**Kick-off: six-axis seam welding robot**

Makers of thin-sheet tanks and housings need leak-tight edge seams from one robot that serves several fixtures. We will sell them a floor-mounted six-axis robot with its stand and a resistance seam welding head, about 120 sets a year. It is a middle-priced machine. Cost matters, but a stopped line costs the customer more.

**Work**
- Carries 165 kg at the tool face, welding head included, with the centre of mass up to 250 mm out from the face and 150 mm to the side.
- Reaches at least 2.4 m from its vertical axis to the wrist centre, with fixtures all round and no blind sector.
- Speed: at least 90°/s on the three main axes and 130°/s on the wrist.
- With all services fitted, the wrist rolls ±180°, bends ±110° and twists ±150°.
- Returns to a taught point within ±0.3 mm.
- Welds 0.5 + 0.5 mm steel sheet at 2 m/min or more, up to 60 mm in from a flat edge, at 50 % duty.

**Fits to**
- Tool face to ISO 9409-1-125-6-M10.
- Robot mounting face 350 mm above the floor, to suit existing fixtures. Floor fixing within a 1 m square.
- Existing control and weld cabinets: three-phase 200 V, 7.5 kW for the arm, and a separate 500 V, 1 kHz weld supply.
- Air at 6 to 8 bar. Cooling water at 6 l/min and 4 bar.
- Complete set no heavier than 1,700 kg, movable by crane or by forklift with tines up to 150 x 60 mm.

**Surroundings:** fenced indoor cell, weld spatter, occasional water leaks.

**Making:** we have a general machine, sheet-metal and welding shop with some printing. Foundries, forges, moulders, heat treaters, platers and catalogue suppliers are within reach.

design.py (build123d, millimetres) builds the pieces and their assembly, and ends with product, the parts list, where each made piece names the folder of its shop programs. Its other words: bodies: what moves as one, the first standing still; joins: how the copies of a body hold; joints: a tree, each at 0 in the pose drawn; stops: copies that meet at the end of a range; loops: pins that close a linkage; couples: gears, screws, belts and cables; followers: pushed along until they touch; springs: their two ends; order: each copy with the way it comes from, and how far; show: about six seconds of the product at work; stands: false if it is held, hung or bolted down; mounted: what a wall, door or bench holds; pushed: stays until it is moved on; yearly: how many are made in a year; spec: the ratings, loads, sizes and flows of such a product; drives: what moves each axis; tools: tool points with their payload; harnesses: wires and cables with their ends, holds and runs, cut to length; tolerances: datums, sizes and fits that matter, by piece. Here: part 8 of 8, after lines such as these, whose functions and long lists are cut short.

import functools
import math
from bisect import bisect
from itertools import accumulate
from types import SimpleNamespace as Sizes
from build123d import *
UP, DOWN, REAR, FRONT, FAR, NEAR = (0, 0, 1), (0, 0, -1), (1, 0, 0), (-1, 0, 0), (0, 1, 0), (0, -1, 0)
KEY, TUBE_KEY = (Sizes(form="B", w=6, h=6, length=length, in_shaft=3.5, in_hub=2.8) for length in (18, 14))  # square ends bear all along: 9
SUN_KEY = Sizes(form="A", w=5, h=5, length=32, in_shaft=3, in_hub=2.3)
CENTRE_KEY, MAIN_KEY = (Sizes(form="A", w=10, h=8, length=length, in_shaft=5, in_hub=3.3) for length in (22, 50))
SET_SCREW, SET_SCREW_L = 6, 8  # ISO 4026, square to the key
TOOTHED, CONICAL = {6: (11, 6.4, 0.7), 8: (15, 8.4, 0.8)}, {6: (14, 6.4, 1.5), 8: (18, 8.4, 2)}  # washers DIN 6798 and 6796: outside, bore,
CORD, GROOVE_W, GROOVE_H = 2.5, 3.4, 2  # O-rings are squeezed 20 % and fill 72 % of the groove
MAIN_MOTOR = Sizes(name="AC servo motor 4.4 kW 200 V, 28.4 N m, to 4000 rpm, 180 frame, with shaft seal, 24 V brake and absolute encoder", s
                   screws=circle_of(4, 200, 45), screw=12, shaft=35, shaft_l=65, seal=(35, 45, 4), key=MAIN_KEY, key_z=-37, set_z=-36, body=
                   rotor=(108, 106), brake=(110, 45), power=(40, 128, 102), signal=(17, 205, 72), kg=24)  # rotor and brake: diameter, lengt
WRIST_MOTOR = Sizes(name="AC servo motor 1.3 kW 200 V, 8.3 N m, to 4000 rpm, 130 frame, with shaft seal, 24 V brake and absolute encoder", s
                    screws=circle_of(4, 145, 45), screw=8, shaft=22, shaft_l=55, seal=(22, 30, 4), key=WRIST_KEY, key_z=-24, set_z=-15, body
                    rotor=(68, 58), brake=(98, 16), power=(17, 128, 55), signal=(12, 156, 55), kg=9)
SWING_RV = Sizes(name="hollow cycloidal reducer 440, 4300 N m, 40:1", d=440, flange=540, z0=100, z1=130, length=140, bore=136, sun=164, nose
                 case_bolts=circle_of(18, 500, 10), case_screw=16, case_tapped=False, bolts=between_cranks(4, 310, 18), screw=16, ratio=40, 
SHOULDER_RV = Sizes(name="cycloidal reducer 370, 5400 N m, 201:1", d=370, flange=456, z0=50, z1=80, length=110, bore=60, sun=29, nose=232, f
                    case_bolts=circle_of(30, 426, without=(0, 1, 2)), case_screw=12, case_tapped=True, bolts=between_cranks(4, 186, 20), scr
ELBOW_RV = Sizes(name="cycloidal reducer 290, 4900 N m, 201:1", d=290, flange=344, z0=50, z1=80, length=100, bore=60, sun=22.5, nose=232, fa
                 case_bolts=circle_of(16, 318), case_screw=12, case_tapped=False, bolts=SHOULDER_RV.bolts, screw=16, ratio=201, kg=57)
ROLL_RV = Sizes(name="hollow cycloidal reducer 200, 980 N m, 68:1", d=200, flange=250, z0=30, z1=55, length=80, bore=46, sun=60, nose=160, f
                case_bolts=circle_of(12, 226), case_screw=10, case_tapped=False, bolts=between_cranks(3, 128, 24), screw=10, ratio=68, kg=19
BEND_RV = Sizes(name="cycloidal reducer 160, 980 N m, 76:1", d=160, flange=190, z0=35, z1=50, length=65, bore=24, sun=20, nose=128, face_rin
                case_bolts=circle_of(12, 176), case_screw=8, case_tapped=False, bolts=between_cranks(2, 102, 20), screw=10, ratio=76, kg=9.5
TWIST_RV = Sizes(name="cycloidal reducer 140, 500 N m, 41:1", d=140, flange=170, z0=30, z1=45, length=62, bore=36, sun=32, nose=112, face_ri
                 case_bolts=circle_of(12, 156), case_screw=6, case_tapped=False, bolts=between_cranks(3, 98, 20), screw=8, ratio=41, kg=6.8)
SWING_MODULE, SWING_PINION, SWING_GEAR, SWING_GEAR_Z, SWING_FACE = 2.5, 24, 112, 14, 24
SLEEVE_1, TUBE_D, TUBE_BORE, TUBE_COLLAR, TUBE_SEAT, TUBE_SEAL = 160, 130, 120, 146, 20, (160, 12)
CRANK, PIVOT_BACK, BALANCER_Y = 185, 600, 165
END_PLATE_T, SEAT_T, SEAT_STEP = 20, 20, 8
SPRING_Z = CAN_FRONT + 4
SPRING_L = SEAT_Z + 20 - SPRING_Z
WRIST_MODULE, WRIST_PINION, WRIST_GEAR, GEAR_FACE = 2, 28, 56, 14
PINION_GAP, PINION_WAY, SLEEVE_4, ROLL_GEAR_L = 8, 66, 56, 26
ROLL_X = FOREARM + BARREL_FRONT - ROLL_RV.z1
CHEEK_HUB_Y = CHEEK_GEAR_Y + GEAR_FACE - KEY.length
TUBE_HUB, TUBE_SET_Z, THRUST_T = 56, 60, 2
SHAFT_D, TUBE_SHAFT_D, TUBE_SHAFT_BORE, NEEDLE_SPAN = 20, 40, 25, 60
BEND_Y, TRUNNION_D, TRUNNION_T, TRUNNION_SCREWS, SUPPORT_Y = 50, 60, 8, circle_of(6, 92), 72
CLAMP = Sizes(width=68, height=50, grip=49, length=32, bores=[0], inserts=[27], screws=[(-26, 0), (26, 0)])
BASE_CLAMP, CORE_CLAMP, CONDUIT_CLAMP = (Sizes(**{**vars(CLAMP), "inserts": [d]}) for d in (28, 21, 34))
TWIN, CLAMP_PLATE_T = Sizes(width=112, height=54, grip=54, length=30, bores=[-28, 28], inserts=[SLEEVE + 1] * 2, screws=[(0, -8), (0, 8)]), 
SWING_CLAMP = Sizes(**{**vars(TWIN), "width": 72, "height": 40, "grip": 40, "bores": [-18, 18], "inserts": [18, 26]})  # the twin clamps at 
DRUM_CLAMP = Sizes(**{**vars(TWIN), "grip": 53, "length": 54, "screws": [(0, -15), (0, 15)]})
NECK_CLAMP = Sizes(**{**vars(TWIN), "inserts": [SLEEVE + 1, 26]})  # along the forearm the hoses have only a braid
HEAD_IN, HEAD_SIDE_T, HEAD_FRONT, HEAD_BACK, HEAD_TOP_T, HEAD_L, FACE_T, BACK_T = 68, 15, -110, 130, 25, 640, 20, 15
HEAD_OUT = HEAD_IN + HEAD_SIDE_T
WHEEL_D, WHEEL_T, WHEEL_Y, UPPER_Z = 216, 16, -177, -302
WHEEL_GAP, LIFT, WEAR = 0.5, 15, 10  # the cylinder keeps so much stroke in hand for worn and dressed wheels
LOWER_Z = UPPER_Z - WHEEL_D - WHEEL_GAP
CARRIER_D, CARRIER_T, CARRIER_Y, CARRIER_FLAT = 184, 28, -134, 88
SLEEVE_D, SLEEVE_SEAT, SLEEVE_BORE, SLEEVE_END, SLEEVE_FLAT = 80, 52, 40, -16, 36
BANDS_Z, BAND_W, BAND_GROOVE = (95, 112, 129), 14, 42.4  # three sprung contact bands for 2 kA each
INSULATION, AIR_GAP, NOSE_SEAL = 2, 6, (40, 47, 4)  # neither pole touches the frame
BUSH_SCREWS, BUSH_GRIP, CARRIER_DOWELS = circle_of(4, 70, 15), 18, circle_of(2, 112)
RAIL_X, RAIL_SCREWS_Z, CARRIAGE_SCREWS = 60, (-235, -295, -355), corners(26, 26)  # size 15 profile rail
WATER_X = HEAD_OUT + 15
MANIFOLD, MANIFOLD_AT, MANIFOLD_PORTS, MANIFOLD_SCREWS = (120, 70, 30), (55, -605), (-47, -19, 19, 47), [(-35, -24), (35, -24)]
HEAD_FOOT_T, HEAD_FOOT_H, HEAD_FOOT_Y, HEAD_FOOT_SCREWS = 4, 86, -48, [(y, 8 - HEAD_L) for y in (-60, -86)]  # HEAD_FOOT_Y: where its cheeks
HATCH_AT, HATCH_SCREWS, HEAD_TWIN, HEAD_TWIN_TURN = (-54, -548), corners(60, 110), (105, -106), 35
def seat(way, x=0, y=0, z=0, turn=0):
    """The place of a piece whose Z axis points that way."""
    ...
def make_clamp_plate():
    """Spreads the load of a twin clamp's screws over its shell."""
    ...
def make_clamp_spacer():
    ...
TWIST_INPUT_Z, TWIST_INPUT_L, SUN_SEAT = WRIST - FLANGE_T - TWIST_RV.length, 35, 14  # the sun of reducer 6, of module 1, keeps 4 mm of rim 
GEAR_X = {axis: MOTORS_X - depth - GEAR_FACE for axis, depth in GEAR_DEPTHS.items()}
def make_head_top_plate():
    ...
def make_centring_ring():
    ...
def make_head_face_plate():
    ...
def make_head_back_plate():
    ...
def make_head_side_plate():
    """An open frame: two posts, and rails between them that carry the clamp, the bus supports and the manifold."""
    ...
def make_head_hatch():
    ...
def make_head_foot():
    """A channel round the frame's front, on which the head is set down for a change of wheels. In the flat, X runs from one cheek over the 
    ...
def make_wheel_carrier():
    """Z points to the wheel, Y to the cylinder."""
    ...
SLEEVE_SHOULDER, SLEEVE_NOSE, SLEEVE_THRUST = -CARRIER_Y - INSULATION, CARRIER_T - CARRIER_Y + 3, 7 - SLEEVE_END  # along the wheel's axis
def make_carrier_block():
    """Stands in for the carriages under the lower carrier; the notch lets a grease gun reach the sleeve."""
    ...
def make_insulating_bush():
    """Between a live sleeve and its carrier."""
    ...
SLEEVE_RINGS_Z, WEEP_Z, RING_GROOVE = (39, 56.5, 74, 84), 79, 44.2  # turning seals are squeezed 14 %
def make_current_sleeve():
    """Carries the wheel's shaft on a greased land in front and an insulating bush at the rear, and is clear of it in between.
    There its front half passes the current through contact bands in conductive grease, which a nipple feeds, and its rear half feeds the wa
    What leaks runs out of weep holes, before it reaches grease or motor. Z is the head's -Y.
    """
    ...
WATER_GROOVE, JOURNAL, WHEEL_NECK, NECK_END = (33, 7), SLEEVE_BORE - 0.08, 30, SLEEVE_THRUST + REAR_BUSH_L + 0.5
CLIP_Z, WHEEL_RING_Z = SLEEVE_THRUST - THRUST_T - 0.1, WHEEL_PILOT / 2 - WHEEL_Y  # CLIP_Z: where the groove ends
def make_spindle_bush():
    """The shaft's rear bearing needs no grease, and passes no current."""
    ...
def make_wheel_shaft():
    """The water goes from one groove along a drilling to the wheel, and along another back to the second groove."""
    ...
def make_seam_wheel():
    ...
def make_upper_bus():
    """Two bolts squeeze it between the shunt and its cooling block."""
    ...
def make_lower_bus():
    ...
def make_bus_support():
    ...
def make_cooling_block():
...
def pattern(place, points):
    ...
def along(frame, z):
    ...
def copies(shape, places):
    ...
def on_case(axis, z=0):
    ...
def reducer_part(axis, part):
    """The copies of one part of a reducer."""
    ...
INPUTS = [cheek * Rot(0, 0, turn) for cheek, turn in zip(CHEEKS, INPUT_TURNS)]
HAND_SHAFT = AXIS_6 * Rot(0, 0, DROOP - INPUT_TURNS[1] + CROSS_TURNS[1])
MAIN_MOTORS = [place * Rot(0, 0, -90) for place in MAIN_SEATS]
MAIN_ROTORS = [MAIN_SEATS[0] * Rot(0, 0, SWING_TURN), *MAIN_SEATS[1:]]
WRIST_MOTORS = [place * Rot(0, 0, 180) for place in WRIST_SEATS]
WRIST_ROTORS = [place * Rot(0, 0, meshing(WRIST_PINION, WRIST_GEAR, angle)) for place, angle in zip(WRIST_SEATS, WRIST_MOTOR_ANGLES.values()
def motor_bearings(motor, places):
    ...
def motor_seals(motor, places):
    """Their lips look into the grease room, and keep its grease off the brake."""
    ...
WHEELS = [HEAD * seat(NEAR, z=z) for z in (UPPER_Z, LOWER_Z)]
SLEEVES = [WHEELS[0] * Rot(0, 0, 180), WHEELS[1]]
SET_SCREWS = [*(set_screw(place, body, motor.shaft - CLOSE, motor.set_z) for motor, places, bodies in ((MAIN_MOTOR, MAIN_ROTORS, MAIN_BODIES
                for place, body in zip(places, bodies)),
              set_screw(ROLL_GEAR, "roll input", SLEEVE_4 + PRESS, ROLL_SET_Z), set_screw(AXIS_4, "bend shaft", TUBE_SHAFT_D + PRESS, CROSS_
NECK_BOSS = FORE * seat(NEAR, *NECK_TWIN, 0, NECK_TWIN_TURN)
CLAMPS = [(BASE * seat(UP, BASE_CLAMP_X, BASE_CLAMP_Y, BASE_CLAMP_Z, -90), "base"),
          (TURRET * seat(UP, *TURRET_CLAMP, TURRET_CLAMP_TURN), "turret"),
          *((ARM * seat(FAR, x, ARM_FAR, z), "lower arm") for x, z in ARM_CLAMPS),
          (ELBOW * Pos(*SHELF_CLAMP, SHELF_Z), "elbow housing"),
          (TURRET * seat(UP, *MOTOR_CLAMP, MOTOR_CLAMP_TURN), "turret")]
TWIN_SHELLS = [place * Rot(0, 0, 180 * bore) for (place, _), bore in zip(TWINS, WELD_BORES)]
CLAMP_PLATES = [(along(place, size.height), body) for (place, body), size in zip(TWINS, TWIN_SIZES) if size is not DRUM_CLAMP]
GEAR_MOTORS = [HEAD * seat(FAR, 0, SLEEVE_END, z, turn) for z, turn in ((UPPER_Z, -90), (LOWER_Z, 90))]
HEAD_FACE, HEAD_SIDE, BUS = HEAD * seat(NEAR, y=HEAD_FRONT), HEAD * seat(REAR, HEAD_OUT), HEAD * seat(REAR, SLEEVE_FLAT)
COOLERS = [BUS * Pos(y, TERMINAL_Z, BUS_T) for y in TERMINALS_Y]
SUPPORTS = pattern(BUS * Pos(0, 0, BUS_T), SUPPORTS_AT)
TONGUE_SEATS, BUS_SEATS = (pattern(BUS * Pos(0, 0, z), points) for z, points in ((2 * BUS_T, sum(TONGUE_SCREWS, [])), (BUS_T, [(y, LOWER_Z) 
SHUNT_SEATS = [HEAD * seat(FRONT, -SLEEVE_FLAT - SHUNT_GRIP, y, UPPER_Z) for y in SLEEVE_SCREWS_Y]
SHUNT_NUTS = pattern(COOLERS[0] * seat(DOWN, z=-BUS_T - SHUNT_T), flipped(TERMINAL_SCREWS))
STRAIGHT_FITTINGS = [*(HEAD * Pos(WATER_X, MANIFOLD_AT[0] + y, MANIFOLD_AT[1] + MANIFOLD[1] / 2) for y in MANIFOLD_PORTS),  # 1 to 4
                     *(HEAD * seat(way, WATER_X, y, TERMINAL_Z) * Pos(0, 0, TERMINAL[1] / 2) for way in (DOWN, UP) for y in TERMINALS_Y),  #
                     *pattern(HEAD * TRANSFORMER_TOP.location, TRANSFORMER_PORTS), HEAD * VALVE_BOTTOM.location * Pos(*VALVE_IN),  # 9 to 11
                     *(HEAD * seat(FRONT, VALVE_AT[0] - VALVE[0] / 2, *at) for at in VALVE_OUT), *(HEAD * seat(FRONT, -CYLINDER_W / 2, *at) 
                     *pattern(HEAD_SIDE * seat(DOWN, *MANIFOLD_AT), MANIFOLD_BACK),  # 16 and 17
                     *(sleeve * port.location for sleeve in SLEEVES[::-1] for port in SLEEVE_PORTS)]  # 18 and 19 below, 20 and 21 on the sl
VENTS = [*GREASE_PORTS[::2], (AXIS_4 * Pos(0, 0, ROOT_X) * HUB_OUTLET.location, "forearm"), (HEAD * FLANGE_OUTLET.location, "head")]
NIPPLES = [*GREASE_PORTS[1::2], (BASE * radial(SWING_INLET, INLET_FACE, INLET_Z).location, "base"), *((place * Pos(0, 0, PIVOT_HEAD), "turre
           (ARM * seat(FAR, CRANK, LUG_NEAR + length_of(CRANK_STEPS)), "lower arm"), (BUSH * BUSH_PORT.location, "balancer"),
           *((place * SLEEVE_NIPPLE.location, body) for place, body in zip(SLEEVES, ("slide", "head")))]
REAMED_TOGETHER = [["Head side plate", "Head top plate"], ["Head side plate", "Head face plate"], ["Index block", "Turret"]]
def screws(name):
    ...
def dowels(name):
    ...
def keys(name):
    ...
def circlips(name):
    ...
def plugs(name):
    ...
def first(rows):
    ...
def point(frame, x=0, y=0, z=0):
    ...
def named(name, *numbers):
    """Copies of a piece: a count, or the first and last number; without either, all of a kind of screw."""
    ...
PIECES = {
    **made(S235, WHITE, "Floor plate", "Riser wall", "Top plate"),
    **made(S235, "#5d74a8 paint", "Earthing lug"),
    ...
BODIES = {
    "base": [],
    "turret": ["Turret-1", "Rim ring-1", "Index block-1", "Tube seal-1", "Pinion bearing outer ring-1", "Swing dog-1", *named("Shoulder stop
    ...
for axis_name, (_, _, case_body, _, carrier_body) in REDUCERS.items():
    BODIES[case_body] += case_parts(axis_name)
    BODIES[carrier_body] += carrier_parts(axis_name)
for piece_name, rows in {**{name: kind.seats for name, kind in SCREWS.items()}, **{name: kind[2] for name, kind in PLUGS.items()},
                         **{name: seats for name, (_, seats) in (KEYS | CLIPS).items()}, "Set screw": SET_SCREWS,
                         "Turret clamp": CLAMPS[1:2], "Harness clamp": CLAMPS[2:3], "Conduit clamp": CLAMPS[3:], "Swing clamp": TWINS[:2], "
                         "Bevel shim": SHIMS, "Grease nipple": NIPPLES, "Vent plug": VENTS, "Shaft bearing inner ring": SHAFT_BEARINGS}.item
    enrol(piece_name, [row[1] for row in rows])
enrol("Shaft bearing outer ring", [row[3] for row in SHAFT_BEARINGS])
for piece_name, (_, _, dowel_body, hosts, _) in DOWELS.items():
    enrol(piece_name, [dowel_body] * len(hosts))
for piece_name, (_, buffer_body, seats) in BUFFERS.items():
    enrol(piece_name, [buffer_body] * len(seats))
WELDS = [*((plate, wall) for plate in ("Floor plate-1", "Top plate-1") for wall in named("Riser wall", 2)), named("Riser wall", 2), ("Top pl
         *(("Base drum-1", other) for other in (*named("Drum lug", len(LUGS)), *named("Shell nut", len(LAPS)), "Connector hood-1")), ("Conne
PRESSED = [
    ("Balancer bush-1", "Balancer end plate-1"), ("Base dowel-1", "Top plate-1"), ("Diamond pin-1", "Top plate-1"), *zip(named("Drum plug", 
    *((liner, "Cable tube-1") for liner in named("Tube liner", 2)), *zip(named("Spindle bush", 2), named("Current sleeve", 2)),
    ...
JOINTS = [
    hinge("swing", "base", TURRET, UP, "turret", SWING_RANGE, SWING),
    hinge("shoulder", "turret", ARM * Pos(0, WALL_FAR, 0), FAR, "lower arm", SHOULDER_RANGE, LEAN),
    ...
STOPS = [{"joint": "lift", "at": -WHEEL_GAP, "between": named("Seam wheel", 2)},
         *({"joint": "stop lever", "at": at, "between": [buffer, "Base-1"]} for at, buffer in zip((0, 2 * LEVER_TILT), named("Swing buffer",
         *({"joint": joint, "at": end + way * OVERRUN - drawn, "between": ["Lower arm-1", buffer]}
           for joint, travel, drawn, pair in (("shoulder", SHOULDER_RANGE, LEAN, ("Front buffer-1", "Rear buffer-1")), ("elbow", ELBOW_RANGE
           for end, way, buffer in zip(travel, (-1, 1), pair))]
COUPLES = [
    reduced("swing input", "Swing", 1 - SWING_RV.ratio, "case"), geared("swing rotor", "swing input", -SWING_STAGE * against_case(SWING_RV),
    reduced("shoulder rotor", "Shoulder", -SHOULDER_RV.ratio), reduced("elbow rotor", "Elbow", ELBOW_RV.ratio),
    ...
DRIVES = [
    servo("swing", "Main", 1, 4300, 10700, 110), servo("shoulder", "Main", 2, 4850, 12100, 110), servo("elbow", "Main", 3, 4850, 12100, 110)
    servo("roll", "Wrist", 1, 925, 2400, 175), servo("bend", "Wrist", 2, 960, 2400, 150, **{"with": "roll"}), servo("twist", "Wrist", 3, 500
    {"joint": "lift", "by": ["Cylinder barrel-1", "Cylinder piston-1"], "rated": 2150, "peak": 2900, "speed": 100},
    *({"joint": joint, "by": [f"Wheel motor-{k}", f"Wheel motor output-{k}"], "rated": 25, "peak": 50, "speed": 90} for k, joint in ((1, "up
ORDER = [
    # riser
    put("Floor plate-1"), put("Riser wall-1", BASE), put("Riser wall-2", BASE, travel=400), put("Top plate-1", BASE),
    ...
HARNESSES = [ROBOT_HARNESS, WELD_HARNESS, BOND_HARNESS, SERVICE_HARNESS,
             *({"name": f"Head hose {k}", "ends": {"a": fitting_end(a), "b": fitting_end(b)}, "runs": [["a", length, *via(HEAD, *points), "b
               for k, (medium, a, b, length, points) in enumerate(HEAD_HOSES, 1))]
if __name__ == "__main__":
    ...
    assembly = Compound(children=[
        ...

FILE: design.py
        *copies(make_motor_encoder(MAIN_MOTOR), MAIN_MOTORS),  # Main motor encoder
        *copies(make_motor_o_ring(MAIN_MOTOR), MAIN_MOTORS),  # Main motor O-ring
        *motor_seals(MAIN_MOTOR, MAIN_MOTORS),  # Main motor seal
        *copies(make_motor_frame(WRIST_MOTOR), WRIST_MOTORS),  # Wrist motor frame
        *copies(make_motor_stator(WRIST_MOTOR), WRIST_MOTORS),  # Wrist motor stator
        *copies(make_motor_rotor(WRIST_MOTOR), WRIST_ROTORS),  # Wrist motor rotor
        *motor_bearings(WRIST_MOTOR, WRIST_MOTORS),  # Wrist motor bearing
        *copies(make_motor_brake(WRIST_MOTOR), WRIST_MOTORS),  # Wrist motor brake
        *copies(make_motor_encoder(WRIST_MOTOR), WRIST_MOTORS),  # Wrist motor encoder
        *copies(make_motor_o_ring(WRIST_MOTOR), WRIST_MOTORS),  # Wrist motor O-ring
        *motor_seals(WRIST_MOTOR, WRIST_MOTORS),  # Wrist motor seal
        *reducer_part("Swing", "case"),  # Swing reducer case
        *reducer_part("Swing", "bearing"),  # Swing reducer bearing
        *reducer_part("Swing", "seal"),  # Swing reducer seal
        *reducer_part("Swing", "O-ring"),  # Swing reducer O-ring
        *reducer_part("Swing", "carrier"),  # Swing reducer carrier
        *reducer_part("Swing", "face ring"),  # Swing reducer face ring
        *reducer_part("Swing", "disc"),  # Swing reducer disc
        *reducer_part("Swing", "crank"),  # Swing reducer crank
        *reducer_part("Shoulder", "case"),  # Shoulder reducer case
        *reducer_part("Shoulder", "bearing"),  # Shoulder reducer bearing
        *reducer_part("Shoulder", "seal"),  # Shoulder reducer seal
        *reducer_part("Shoulder", "O-ring"),  # Shoulder reducer O-ring
        *reducer_part("Shoulder", "carrier"),  # Shoulder reducer carrier
        *reducer_part("Shoulder", "face ring"),  # Shoulder reducer face ring
        *reducer_part("Shoulder", "disc"),  # Shoulder reducer disc
        *reducer_part("Shoulder", "crank"),  # Shoulder reducer crank
        *reducer_part("Elbow", "case"),  # Elbow reducer case
        *reducer_part("Elbow", "bearing"),  # Elbow reducer bearing
        *reducer_part("Elbow", "seal"),  # Elbow reducer seal
        *reducer_part("Elbow", "O-ring"),  # Elbow reducer O-ring
        *reducer_part("Elbow", "carrier"),  # Elbow reducer carrier
        *reducer_part("Elbow", "face ring"),  # Elbow reducer face ring
        *reducer_part("Elbow", "disc"),  # Elbow reducer disc
        *reducer_part("Elbow", "crank"),  # Elbow reducer crank
        *reducer_part("Roll", "case"),  # Roll reducer case
        *reducer_part("Roll", "bearing"),  # Roll reducer bearing
        *reducer_part("Roll", "seal"),  # Roll reducer seal
        *reducer_part("Roll", "O-ring"),  # Roll reducer O-ring
        *reducer_part("Roll", "carrier"),  # Roll reducer carrier
        *reducer_part("Roll", "face ring"),  # Roll reducer face ring
        *reducer_part("Roll", "disc"),  # Roll reducer disc
        *reducer_part("Roll", "crank"),  # Roll reducer crank
        *reducer_part("Bend", "case"),  # Bend reducer case
        *reducer_part("Bend", "bearing"),  # Bend reducer bearing
        *reducer_part("Bend", "seal"),  # Bend reducer seal
        *reducer_part("Bend", "O-ring"),  # Bend reducer O-ring
        *reducer_part("Bend", "carrier"),  # Bend reducer carrier
        *reducer_part("Bend", "face ring"),  # Bend reducer face ring
        *reducer_part("Bend", "disc"),  # Bend reducer disc
        *reducer_part("Bend", "crank"),  # Bend reducer crank
        *reducer_part("Twist", "case"),  # Twist reducer case
        *reducer_part("Twist", "bearing"),  # Twist reducer bearing
        *reducer_part("Twist", "seal"),  # Twist reducer seal
        *reducer_part("Twist", "O-ring"),  # Twist reducer O-ring
        *reducer_part("Twist", "carrier"),  # Twist reducer carrier
        *reducer_part("Twist", "face ring"),  # Twist reducer face ring
        *reducer_part("Twist", "disc"),  # Twist reducer disc
        *reducer_part("Twist", "crank"),  # Twist reducer crank
        on_case("Swing") * make_input_shaft(SWING_RV, SLEEVE_1, SWING_RV.z1 + SWING_GEAR_Z, SWING_FACE, SWING_RV.bore, CENTRE_KEY),  # Swing reducer input-1
        MAIN_ROTORS[1] * make_motor_gear(SHOULDER_RV),  # Shoulder reducer input-1
        MAIN_ROTORS[2] * make_motor_gear(ELBOW_RV),  # Elbow reducer input-1
        on_case("Roll") * make_input_shaft(ROLL_RV, SLEEVE_4, GEAR_X["Roll"] + GEAR_FACE - ROLL_GEAR_L - ROLL_X, ROLL_GEAR_L, ROLL_RV.bore, TUBE_KEY),  # Roll reducer input-1
        INPUTS[0] * Pos(0, 0, BEND_Y) * make_input_shaft(BEND_RV, SHAFT_D, CHEEK_HUB_Y - BEND_Y, KEY.length, 0),  # Bend reducer input-1
        HAND_SHAFT * make_input_gear(TWIST_RV.sun, SUN_SEAT, TWIST_INPUT_Z, TWIST_INPUT_Z + TWIST_INPUT_L, SUN_KEY),  # Twist reducer input-1
        *keys("Main motor key"),  # Main motor key
        *keys("Wrist motor key"),  # Wrist motor key
        *keys("Centre key"),  # Centre key
        *keys("Sun key"),  # Sun key
        *keys("Wheel key"),  # Wheel key
        *keys("Key"),  # Key
        *keys("Tube key"),  # Tube key
        *circlips("Shaft circlip"),  # Shaft circlip
        *circlips("Sun circlip"),  # Sun circlip
        *circlips("Gear circlip"),  # Gear circlip
        *circlips("Pinion circlip"),  # Pinion circlip
        *circlips("Idler circlip"),  # Idler circlip
        *circlips("Trunnion circlip"),  # Trunnion circlip
        *circlips("Centre circlip"),  # Centre circlip
        *circlips("Wheel circlip"),  # Wheel circlip
        *copies(make_set_screw(SET_SCREW, SET_SCREW_L), first(SET_SCREWS)),  # Set screw
        *dowels("Lever pin"),  # Lever pin
        *dowels("Dog dowel"),  # Dog dowel
        *dowels("Shoulder dowel"),  # Shoulder dowel
        *dowels("Elbow dowel"),  # Elbow dowel
        *dowels("Index dowel"),  # Index dowel
        *dowels("Fork dowel"),  # Fork dowel
        *dowels("Bend dowel"),  # Bend dowel
        *dowels("Head dowel"),  # Head dowel
        *dowels("Side dowel"),  # Side dowel
        *dowels("Carrier dowel"),  # Carrier dowel
        *copies(make_port_fitting(7, 15), first(NIPPLES)),  # Grease nipple
        *copies(make_port_fitting(10, 6), first(VENTS)),  # Vent plug
        CLAMPS[0][0] * make_clamp(BASE_CLAMP),  # Base clamp-1
        CLAMPS[1][0] * make_clamp(CORE_CLAMP),  # Turret clamp-1
        CLAMPS[2][0] * make_clamp(CLAMP),  # Harness clamp-1
        *copies(make_clamp(CONDUIT_CLAMP), first(CLAMPS[3:])),  # Conduit clamp
        *copies(make_clamp(SWING_CLAMP), TWIN_SHELLS[:2]),  # Swing clamp
        *copies(make_clamp(TWIN), TWIN_SHELLS[2:6] + TWIN_SHELLS[8:]),  # Twin clamp
        *copies(make_clamp_plate(), first(CLAMP_PLATES)),  # Clamp plate
        TWIN_SHELLS[7] * make_clamp(NECK_CLAMP),  # Neck clamp-1
        NECK_BOSS * make_clamp_spacer(),  # Clamp spacer-1
        TWIN_SHELLS[6] * make_clamp(DRUM_CLAMP),  # Drum clamp-1
        HEAD * Pos(0, 0, -7.9) * make_centring_ring(),  # Centring ring-1
        HEAD * make_head_top_plate(),  # Head top plate-1
        HEAD * make_head_face_plate(),  # Head face plate-1
        HEAD * make_head_back_plate(),  # Head back plate-1
        *copies(make_head_side_plate(), [HEAD * seat(REAR, x) for x in (HEAD_IN, -HEAD_OUT)]),  # Head side plate
        HEAD_SIDE * Pos(*HATCH_AT) * make_head_hatch(),  # Head hatch-1
        HEAD * Plane((HEAD_OUT + HEAD_FOOT_T, HEAD_FOOT_Y, -HEAD_L), x_dir=NEAR, z_dir=FRONT).location * make_head_foot(),  # Head foot-1
        *copies(make_rail(), pattern(HEAD_FACE, [(RAIL_X, 0), (-RAIL_X, 0)])),  # Guide rail
        *copies(make_carriage(), pattern(HEAD_FACE, [(RAIL_X, UPPER_Z), (-RAIL_X, UPPER_Z)])),  # Guide carriage
        HEAD * make_cylinder(),  # Cylinder barrel-1
        HEAD * Pos(0, CYLINDER_Y) * make_piston(),  # Cylinder piston-1
        HEAD_FACE * Pos(0, LOWER_Z) * make_carrier_block(),  # Carrier block-1
        *copies(make_insulating_bush(), SLEEVES),  # Insulating bush
        *copies(make_insulating_washer(), [at for place in SLEEVES for at in pattern(along(place, BUSH_GRIP - CARRIER_Y), BUSH_SCREWS)]),  # Insulating washer
        *copies(make_wheel_carrier(), [place * Pos(0, 0, -CARRIER_Y) for place in WHEELS]),  # Wheel carrier
        *copies(make_current_sleeve(), SLEEVES),  # Current sleeve
        *copies(make_spindle_bush(), SLEEVES),  # Spindle bush
        *copies(make_contact_band(), [along(place, z) for place in SLEEVES for z in BANDS_Z]),  # Contact band
        *copies(make_wheel_shaft(), WHEELS),  # Wheel shaft
        *copies(make_o_ring(SLEEVE_BORE - 2 * GROOVE_H), [along(place, WHEEL_RING_Z) for place in WHEELS]),  # Wheel O-ring

        *copies(make_o_ring(SLEEVE_BORE - 0.5), [along(place, z) for place in SLEEVES for z in SLEEVE_RINGS_Z]),  # Sleeve O-ring
        *copies(make_shaft_seal(NOSE_SEAL), [along(place, SLEEVE_NOSE - NOSE_SEAL[2] - 0.5) for place in SLEEVES]),  # Sleeve seal
        *copies(make_ring(47, WHEEL_NECK + 0.1, -THRUST_T, 0), [along(place, SLEEVE_THRUST - 0.05) for place in WHEELS]),  # Wheel thrust washer
        *copies(make_seam_wheel(), [place * Pos(0, 0, -WHEEL_Y) for place in WHEELS]),  # Seam wheel
        *copies(make_gear_motor(), GEAR_MOTORS),  # Wheel motor
        *copies(make_input_gear(32, SHAFT_D, -SLEEVE_END - 27.9, -SLEEVE_END), WHEELS),  # Wheel motor output
        HEAD * make_transformer(),  # Transformer-1
        HEAD * make_air_valve(),  # Air valve-1
        BUS * make_upper_bus(),  # Upper bus-1
        BUS * make_lower_bus(),  # Lower bus-1
        HEAD * make_shunt_half(1),  # Shunt bus half-1
        HEAD * make_shunt_half(-1),  # Shunt sleeve half-1
        *copies(make_cooling_block(), COOLERS),  # Cooling block
        *copies(make_bus_support(), SUPPORTS),  # Bus support
        *copies(make_washer(*CONICAL[6]), TONGUE_SEATS + BUS_SEATS + SHUNT_SEATS),  # Joint washer
        *copies(make_button_screw(20), [along(place, CONICAL[6][2]) for place in TONGUE_SEATS]),  # Tongue screw
        *copies(make_washer(*CONICAL[8]), SHUNT_NUTS),  # Shunt washer
        *copies(make_nut(8, 13, 6.8), [along(place, CONICAL[8][2]) for place in SHUNT_NUTS]),  # Shunt nut
        HEAD_SIDE * Pos(*MANIFOLD_AT) * make_water_manifold(),  # Water manifold-1
        HEAD * seat(FAR, WATER_X, *MANIFOLD_AT) * Pos(0, 0, MANIFOLD[0] / 2) * make_port_fitting(10, 6),  # Gallery plug-1
        *copies(make_port_fitting(18, 20, 6), STRAIGHT_FITTINGS),  # Straight fitting
        *plugs("Angled power plug"),  # Angled power plug
        *plugs("Angled encoder plug"),  # Angled encoder plug
        *plugs("Shoulder power plug"),  # Shoulder power plug
        *plugs("Shoulder encoder plug"),  # Shoulder encoder plug
        *plugs("Wrist power plug"),  # Wrist power plug
        *plugs("Wrist encoder plug"),  # Wrist encoder plug
        *plugs("Weld plug"),  # Weld plug
        *plugs("Wheel motor plug"),  # Wheel motor plug
        *plugs("Valve plug"),  # Valve plug
        *screws("Base bolt"),  # Base bolt
        *screws("Bracket bolt"),  # Bracket bolt
        *screws("Buffer screw"),  # Buffer screw
        *screws("Dog screw"),  # Dog screw
        *screws("Shell screw"),  # Shell screw
        *screws("Bond screw"),  # Bond screw
        *screws("Drum screw"),  # Drum screw
        *screws("Panel screw"),  # Panel screw
        *screws("Socket screw"),  # Socket screw
        *screws("Battery box screw"),  # Battery box screw
        *screws("Earth screw"),  # Earth screw
        *screws("Swing carrier screw"),  # Swing carrier screw
        *screws("Swing case screw"),  # Swing case screw
        *screws("Rim screw"),  # Rim screw
        *screws("Index screw"),  # Index screw
        *screws("Swing motor screw"),  # Swing motor screw
        *screws("Shoulder motor screw"),  # Shoulder motor screw
        *screws("Shoulder case screw"),  # Shoulder case screw
        *screws("Shoulder stop screw"),  # Shoulder stop screw
        *screws("Shoulder carrier screw"),  # Shoulder carrier screw
        *screws("Pivot screw"),  # Pivot screw
        *screws("Eye cap screw"),  # Eye cap screw
        *screws("End plate screw"),  # End plate screw
        *screws("Balancer cap screw"),  # Balancer cap screw
        *screws("Hub cover screw"),  # Hub cover screw
        *screws("Elbow carrier screw"),  # Elbow carrier screw
        *screws("Elbow case screw"),  # Elbow case screw
        *screws("Elbow stop screw"),  # Elbow stop screw
        *screws("Elbow motor screw"),  # Elbow motor screw
        *screws("Shelf screw"),  # Shelf screw
        *screws("Barrel screw"),  # Barrel screw
        *screws("Wrist motor screw"),  # Wrist motor screw
        *screws("Roll case screw"),  # Roll case screw
        *screws("Roll carrier screw"),  # Roll carrier screw
        *screws("Forearm screw"),  # Forearm screw
        *screws("Hose drum screw"),  # Hose drum screw
        *screws("Nose screw"),  # Nose screw
        *screws("Fork screw"),  # Fork screw
        *screws("Cartridge screw"),  # Cartridge screw
        *screws("Fork cover screw"),  # Fork cover screw
        *screws("Bend case screw"),  # Bend case screw
        *screws("Bend carrier screw"),  # Bend carrier screw
        *screws("Trunnion screw"),  # Trunnion screw
        *screws("Retainer screw"),  # Retainer screw
        *screws("Twist case screw"),  # Twist case screw
        *screws("Guard screw"),  # Guard screw
        *screws("Twist carrier screw"),  # Twist carrier screw
        *screws("Clamp screw"),  # Clamp screw
        *screws("Tray clamp screw"),  # Tray clamp screw
        *screws("Swing clamp screw"),  # Swing clamp screw
        *screws("Twin clamp screw"),  # Twin clamp screw
        *screws("Drum clamp screw"),  # Drum clamp screw
        *screws("Neck clamp screw"),  # Neck clamp screw
        *screws("Short clamp screw"),  # Short clamp screw
        *screws("Head bolt"),  # Head bolt
        *screws("Near side screw"),  # Near side screw
        *screws("Far side screw"),  # Far side screw
        *screws("Rail screw"),  # Rail screw
        *screws("Upper carrier screw"),  # Upper carrier screw
        *screws("Lower carrier screw"),  # Lower carrier screw
        *screws("Carrier block screw"),  # Carrier block screw
        *screws("Upper sleeve screw"),  # Upper sleeve screw
        *screws("Lower sleeve screw"),  # Lower sleeve screw
        *screws("Cylinder screw"),  # Cylinder screw
        *screws("Upper wheel screw"),  # Upper wheel screw
        *screws("Lower wheel screw"),  # Lower wheel screw
        *screws("Upper drive screw"),  # Upper drive screw
        *screws("Lower drive screw"),  # Lower drive screw
        *screws("Transformer screw"),  # Transformer screw
        *screws("Valve screw"),  # Valve screw
        *screws("Inner support screw"),  # Inner support screw
        *screws("Outer support screw"),  # Outer support screw
        *screws("Bus screw"),  # Bus screw
        *screws("Bus shunt screw"),  # Bus shunt screw
        *screws("Sleeve shunt screw"),  # Sleeve shunt screw
        *screws("Cooling block screw"),  # Cooling block screw
        *screws("Manifold screw"),  # Manifold screw
        *screws("Foot screw"),  # Foot screw
        *screws("Hatch screw"),  # Hatch screw
    ])


def water_way(inlet, outlet):
    """Between two fittings; hoses join these stretches into one circuit of 6 l/min."""
    return {"of": "water", "bar": 4, "in": point(STRAIGHT_FITTINGS[inlet - 1], z=16), "out": point(STRAIGHT_FITTINGS[outlet - 1], z=16), "bore": 5}


product = {
    "name": "Six-axis seam welding robot, 165 kg",
    "yearly": 120,
    "pieces": PIECES,
    "bodies": BODIES,
    "joins": [*([*pair, "weld"] for pair in WELDS), *([*pair, "press"] for pair in PRESSED)],
    "joints": JOINTS,
    "stops": STOPS,
    "followers": [{"joint": "stop lever", "between": ["Stop lever-1", "Swing dog-1"], "pushed": True}],
    "loops": [{"between": ["balancer rod", "lower arm"], "at": point(ARM, CRANK, BALANCER_Y), "axis": FAR}],
    "couples": COUPLES,
    "drives": DRIVES,
    "springs": [{"copy": copy, "from": ["balancer", point(CAN, z=SPRING_Z + step)], "to": ["balancer rod", point(CAN, z=SPRING_Z + SPRING_L - step)]}
                for copy, step in (("Outer spring-1", 0), ("Inner spring-1", SEAT_STEP))],
    "tools": [{"on": "Tool flange-1", "at": point(HEAD), "payload_kg": 165}],  # the head is part of this load, not on top of it
    "harnesses": HARNESSES,
    "order": ORDER,
    "show": [{"move": {"swing": 70, "shoulder": -30, "elbow": 25, "bend": 5, "twist": 20, "lift": LIFT}, "seconds": 1.2},
             {"move": {"shoulder": -68, "elbow": 38, "bend": 30}, "seconds": 1},
             {"move": {"lift": 0}, "seconds": 0.3},
             {"move": {"shoulder": -62.5, "elbow": 29.5, "bend": 33, "upper wheel": -64, "lower wheel": 64}, "seconds": 2.4, "steady": True},
             {"move": {"lift": LIFT, "shoulder": -40, "elbow": 45, "roll": 90, "bend": 45, "twist": -45}, "seconds": 1},
             {"move": {"swing": 0, "shoulder": 0, "elbow": 0, "roll": 0, "bend": 0, "twist": 0, "lift": 0}, "seconds": 1.2}],
    "tolerances": {"together": REAMED_TOGETHER},
    "stands": False,  # anchored, and worked behind the cell's fence and door switch
    "mounted": ["Floor plate-1", *named("Anchor stud", 4)],
    "spec": {"grams": 1000 * (1100 + 210 + 60 + 90),
             "volts": 200, "watts": 7500,  # the arm's 7.5 kVA; the weld rail has its own supply
             "flows": [water_way(*ends) for ends in ((4, 3), (6, 8), (20, 21), (7, 5), (1, 16), (19, 18), (17, 2))],
             "mates": [["Tool flange-1", "PCD 125"]]}}
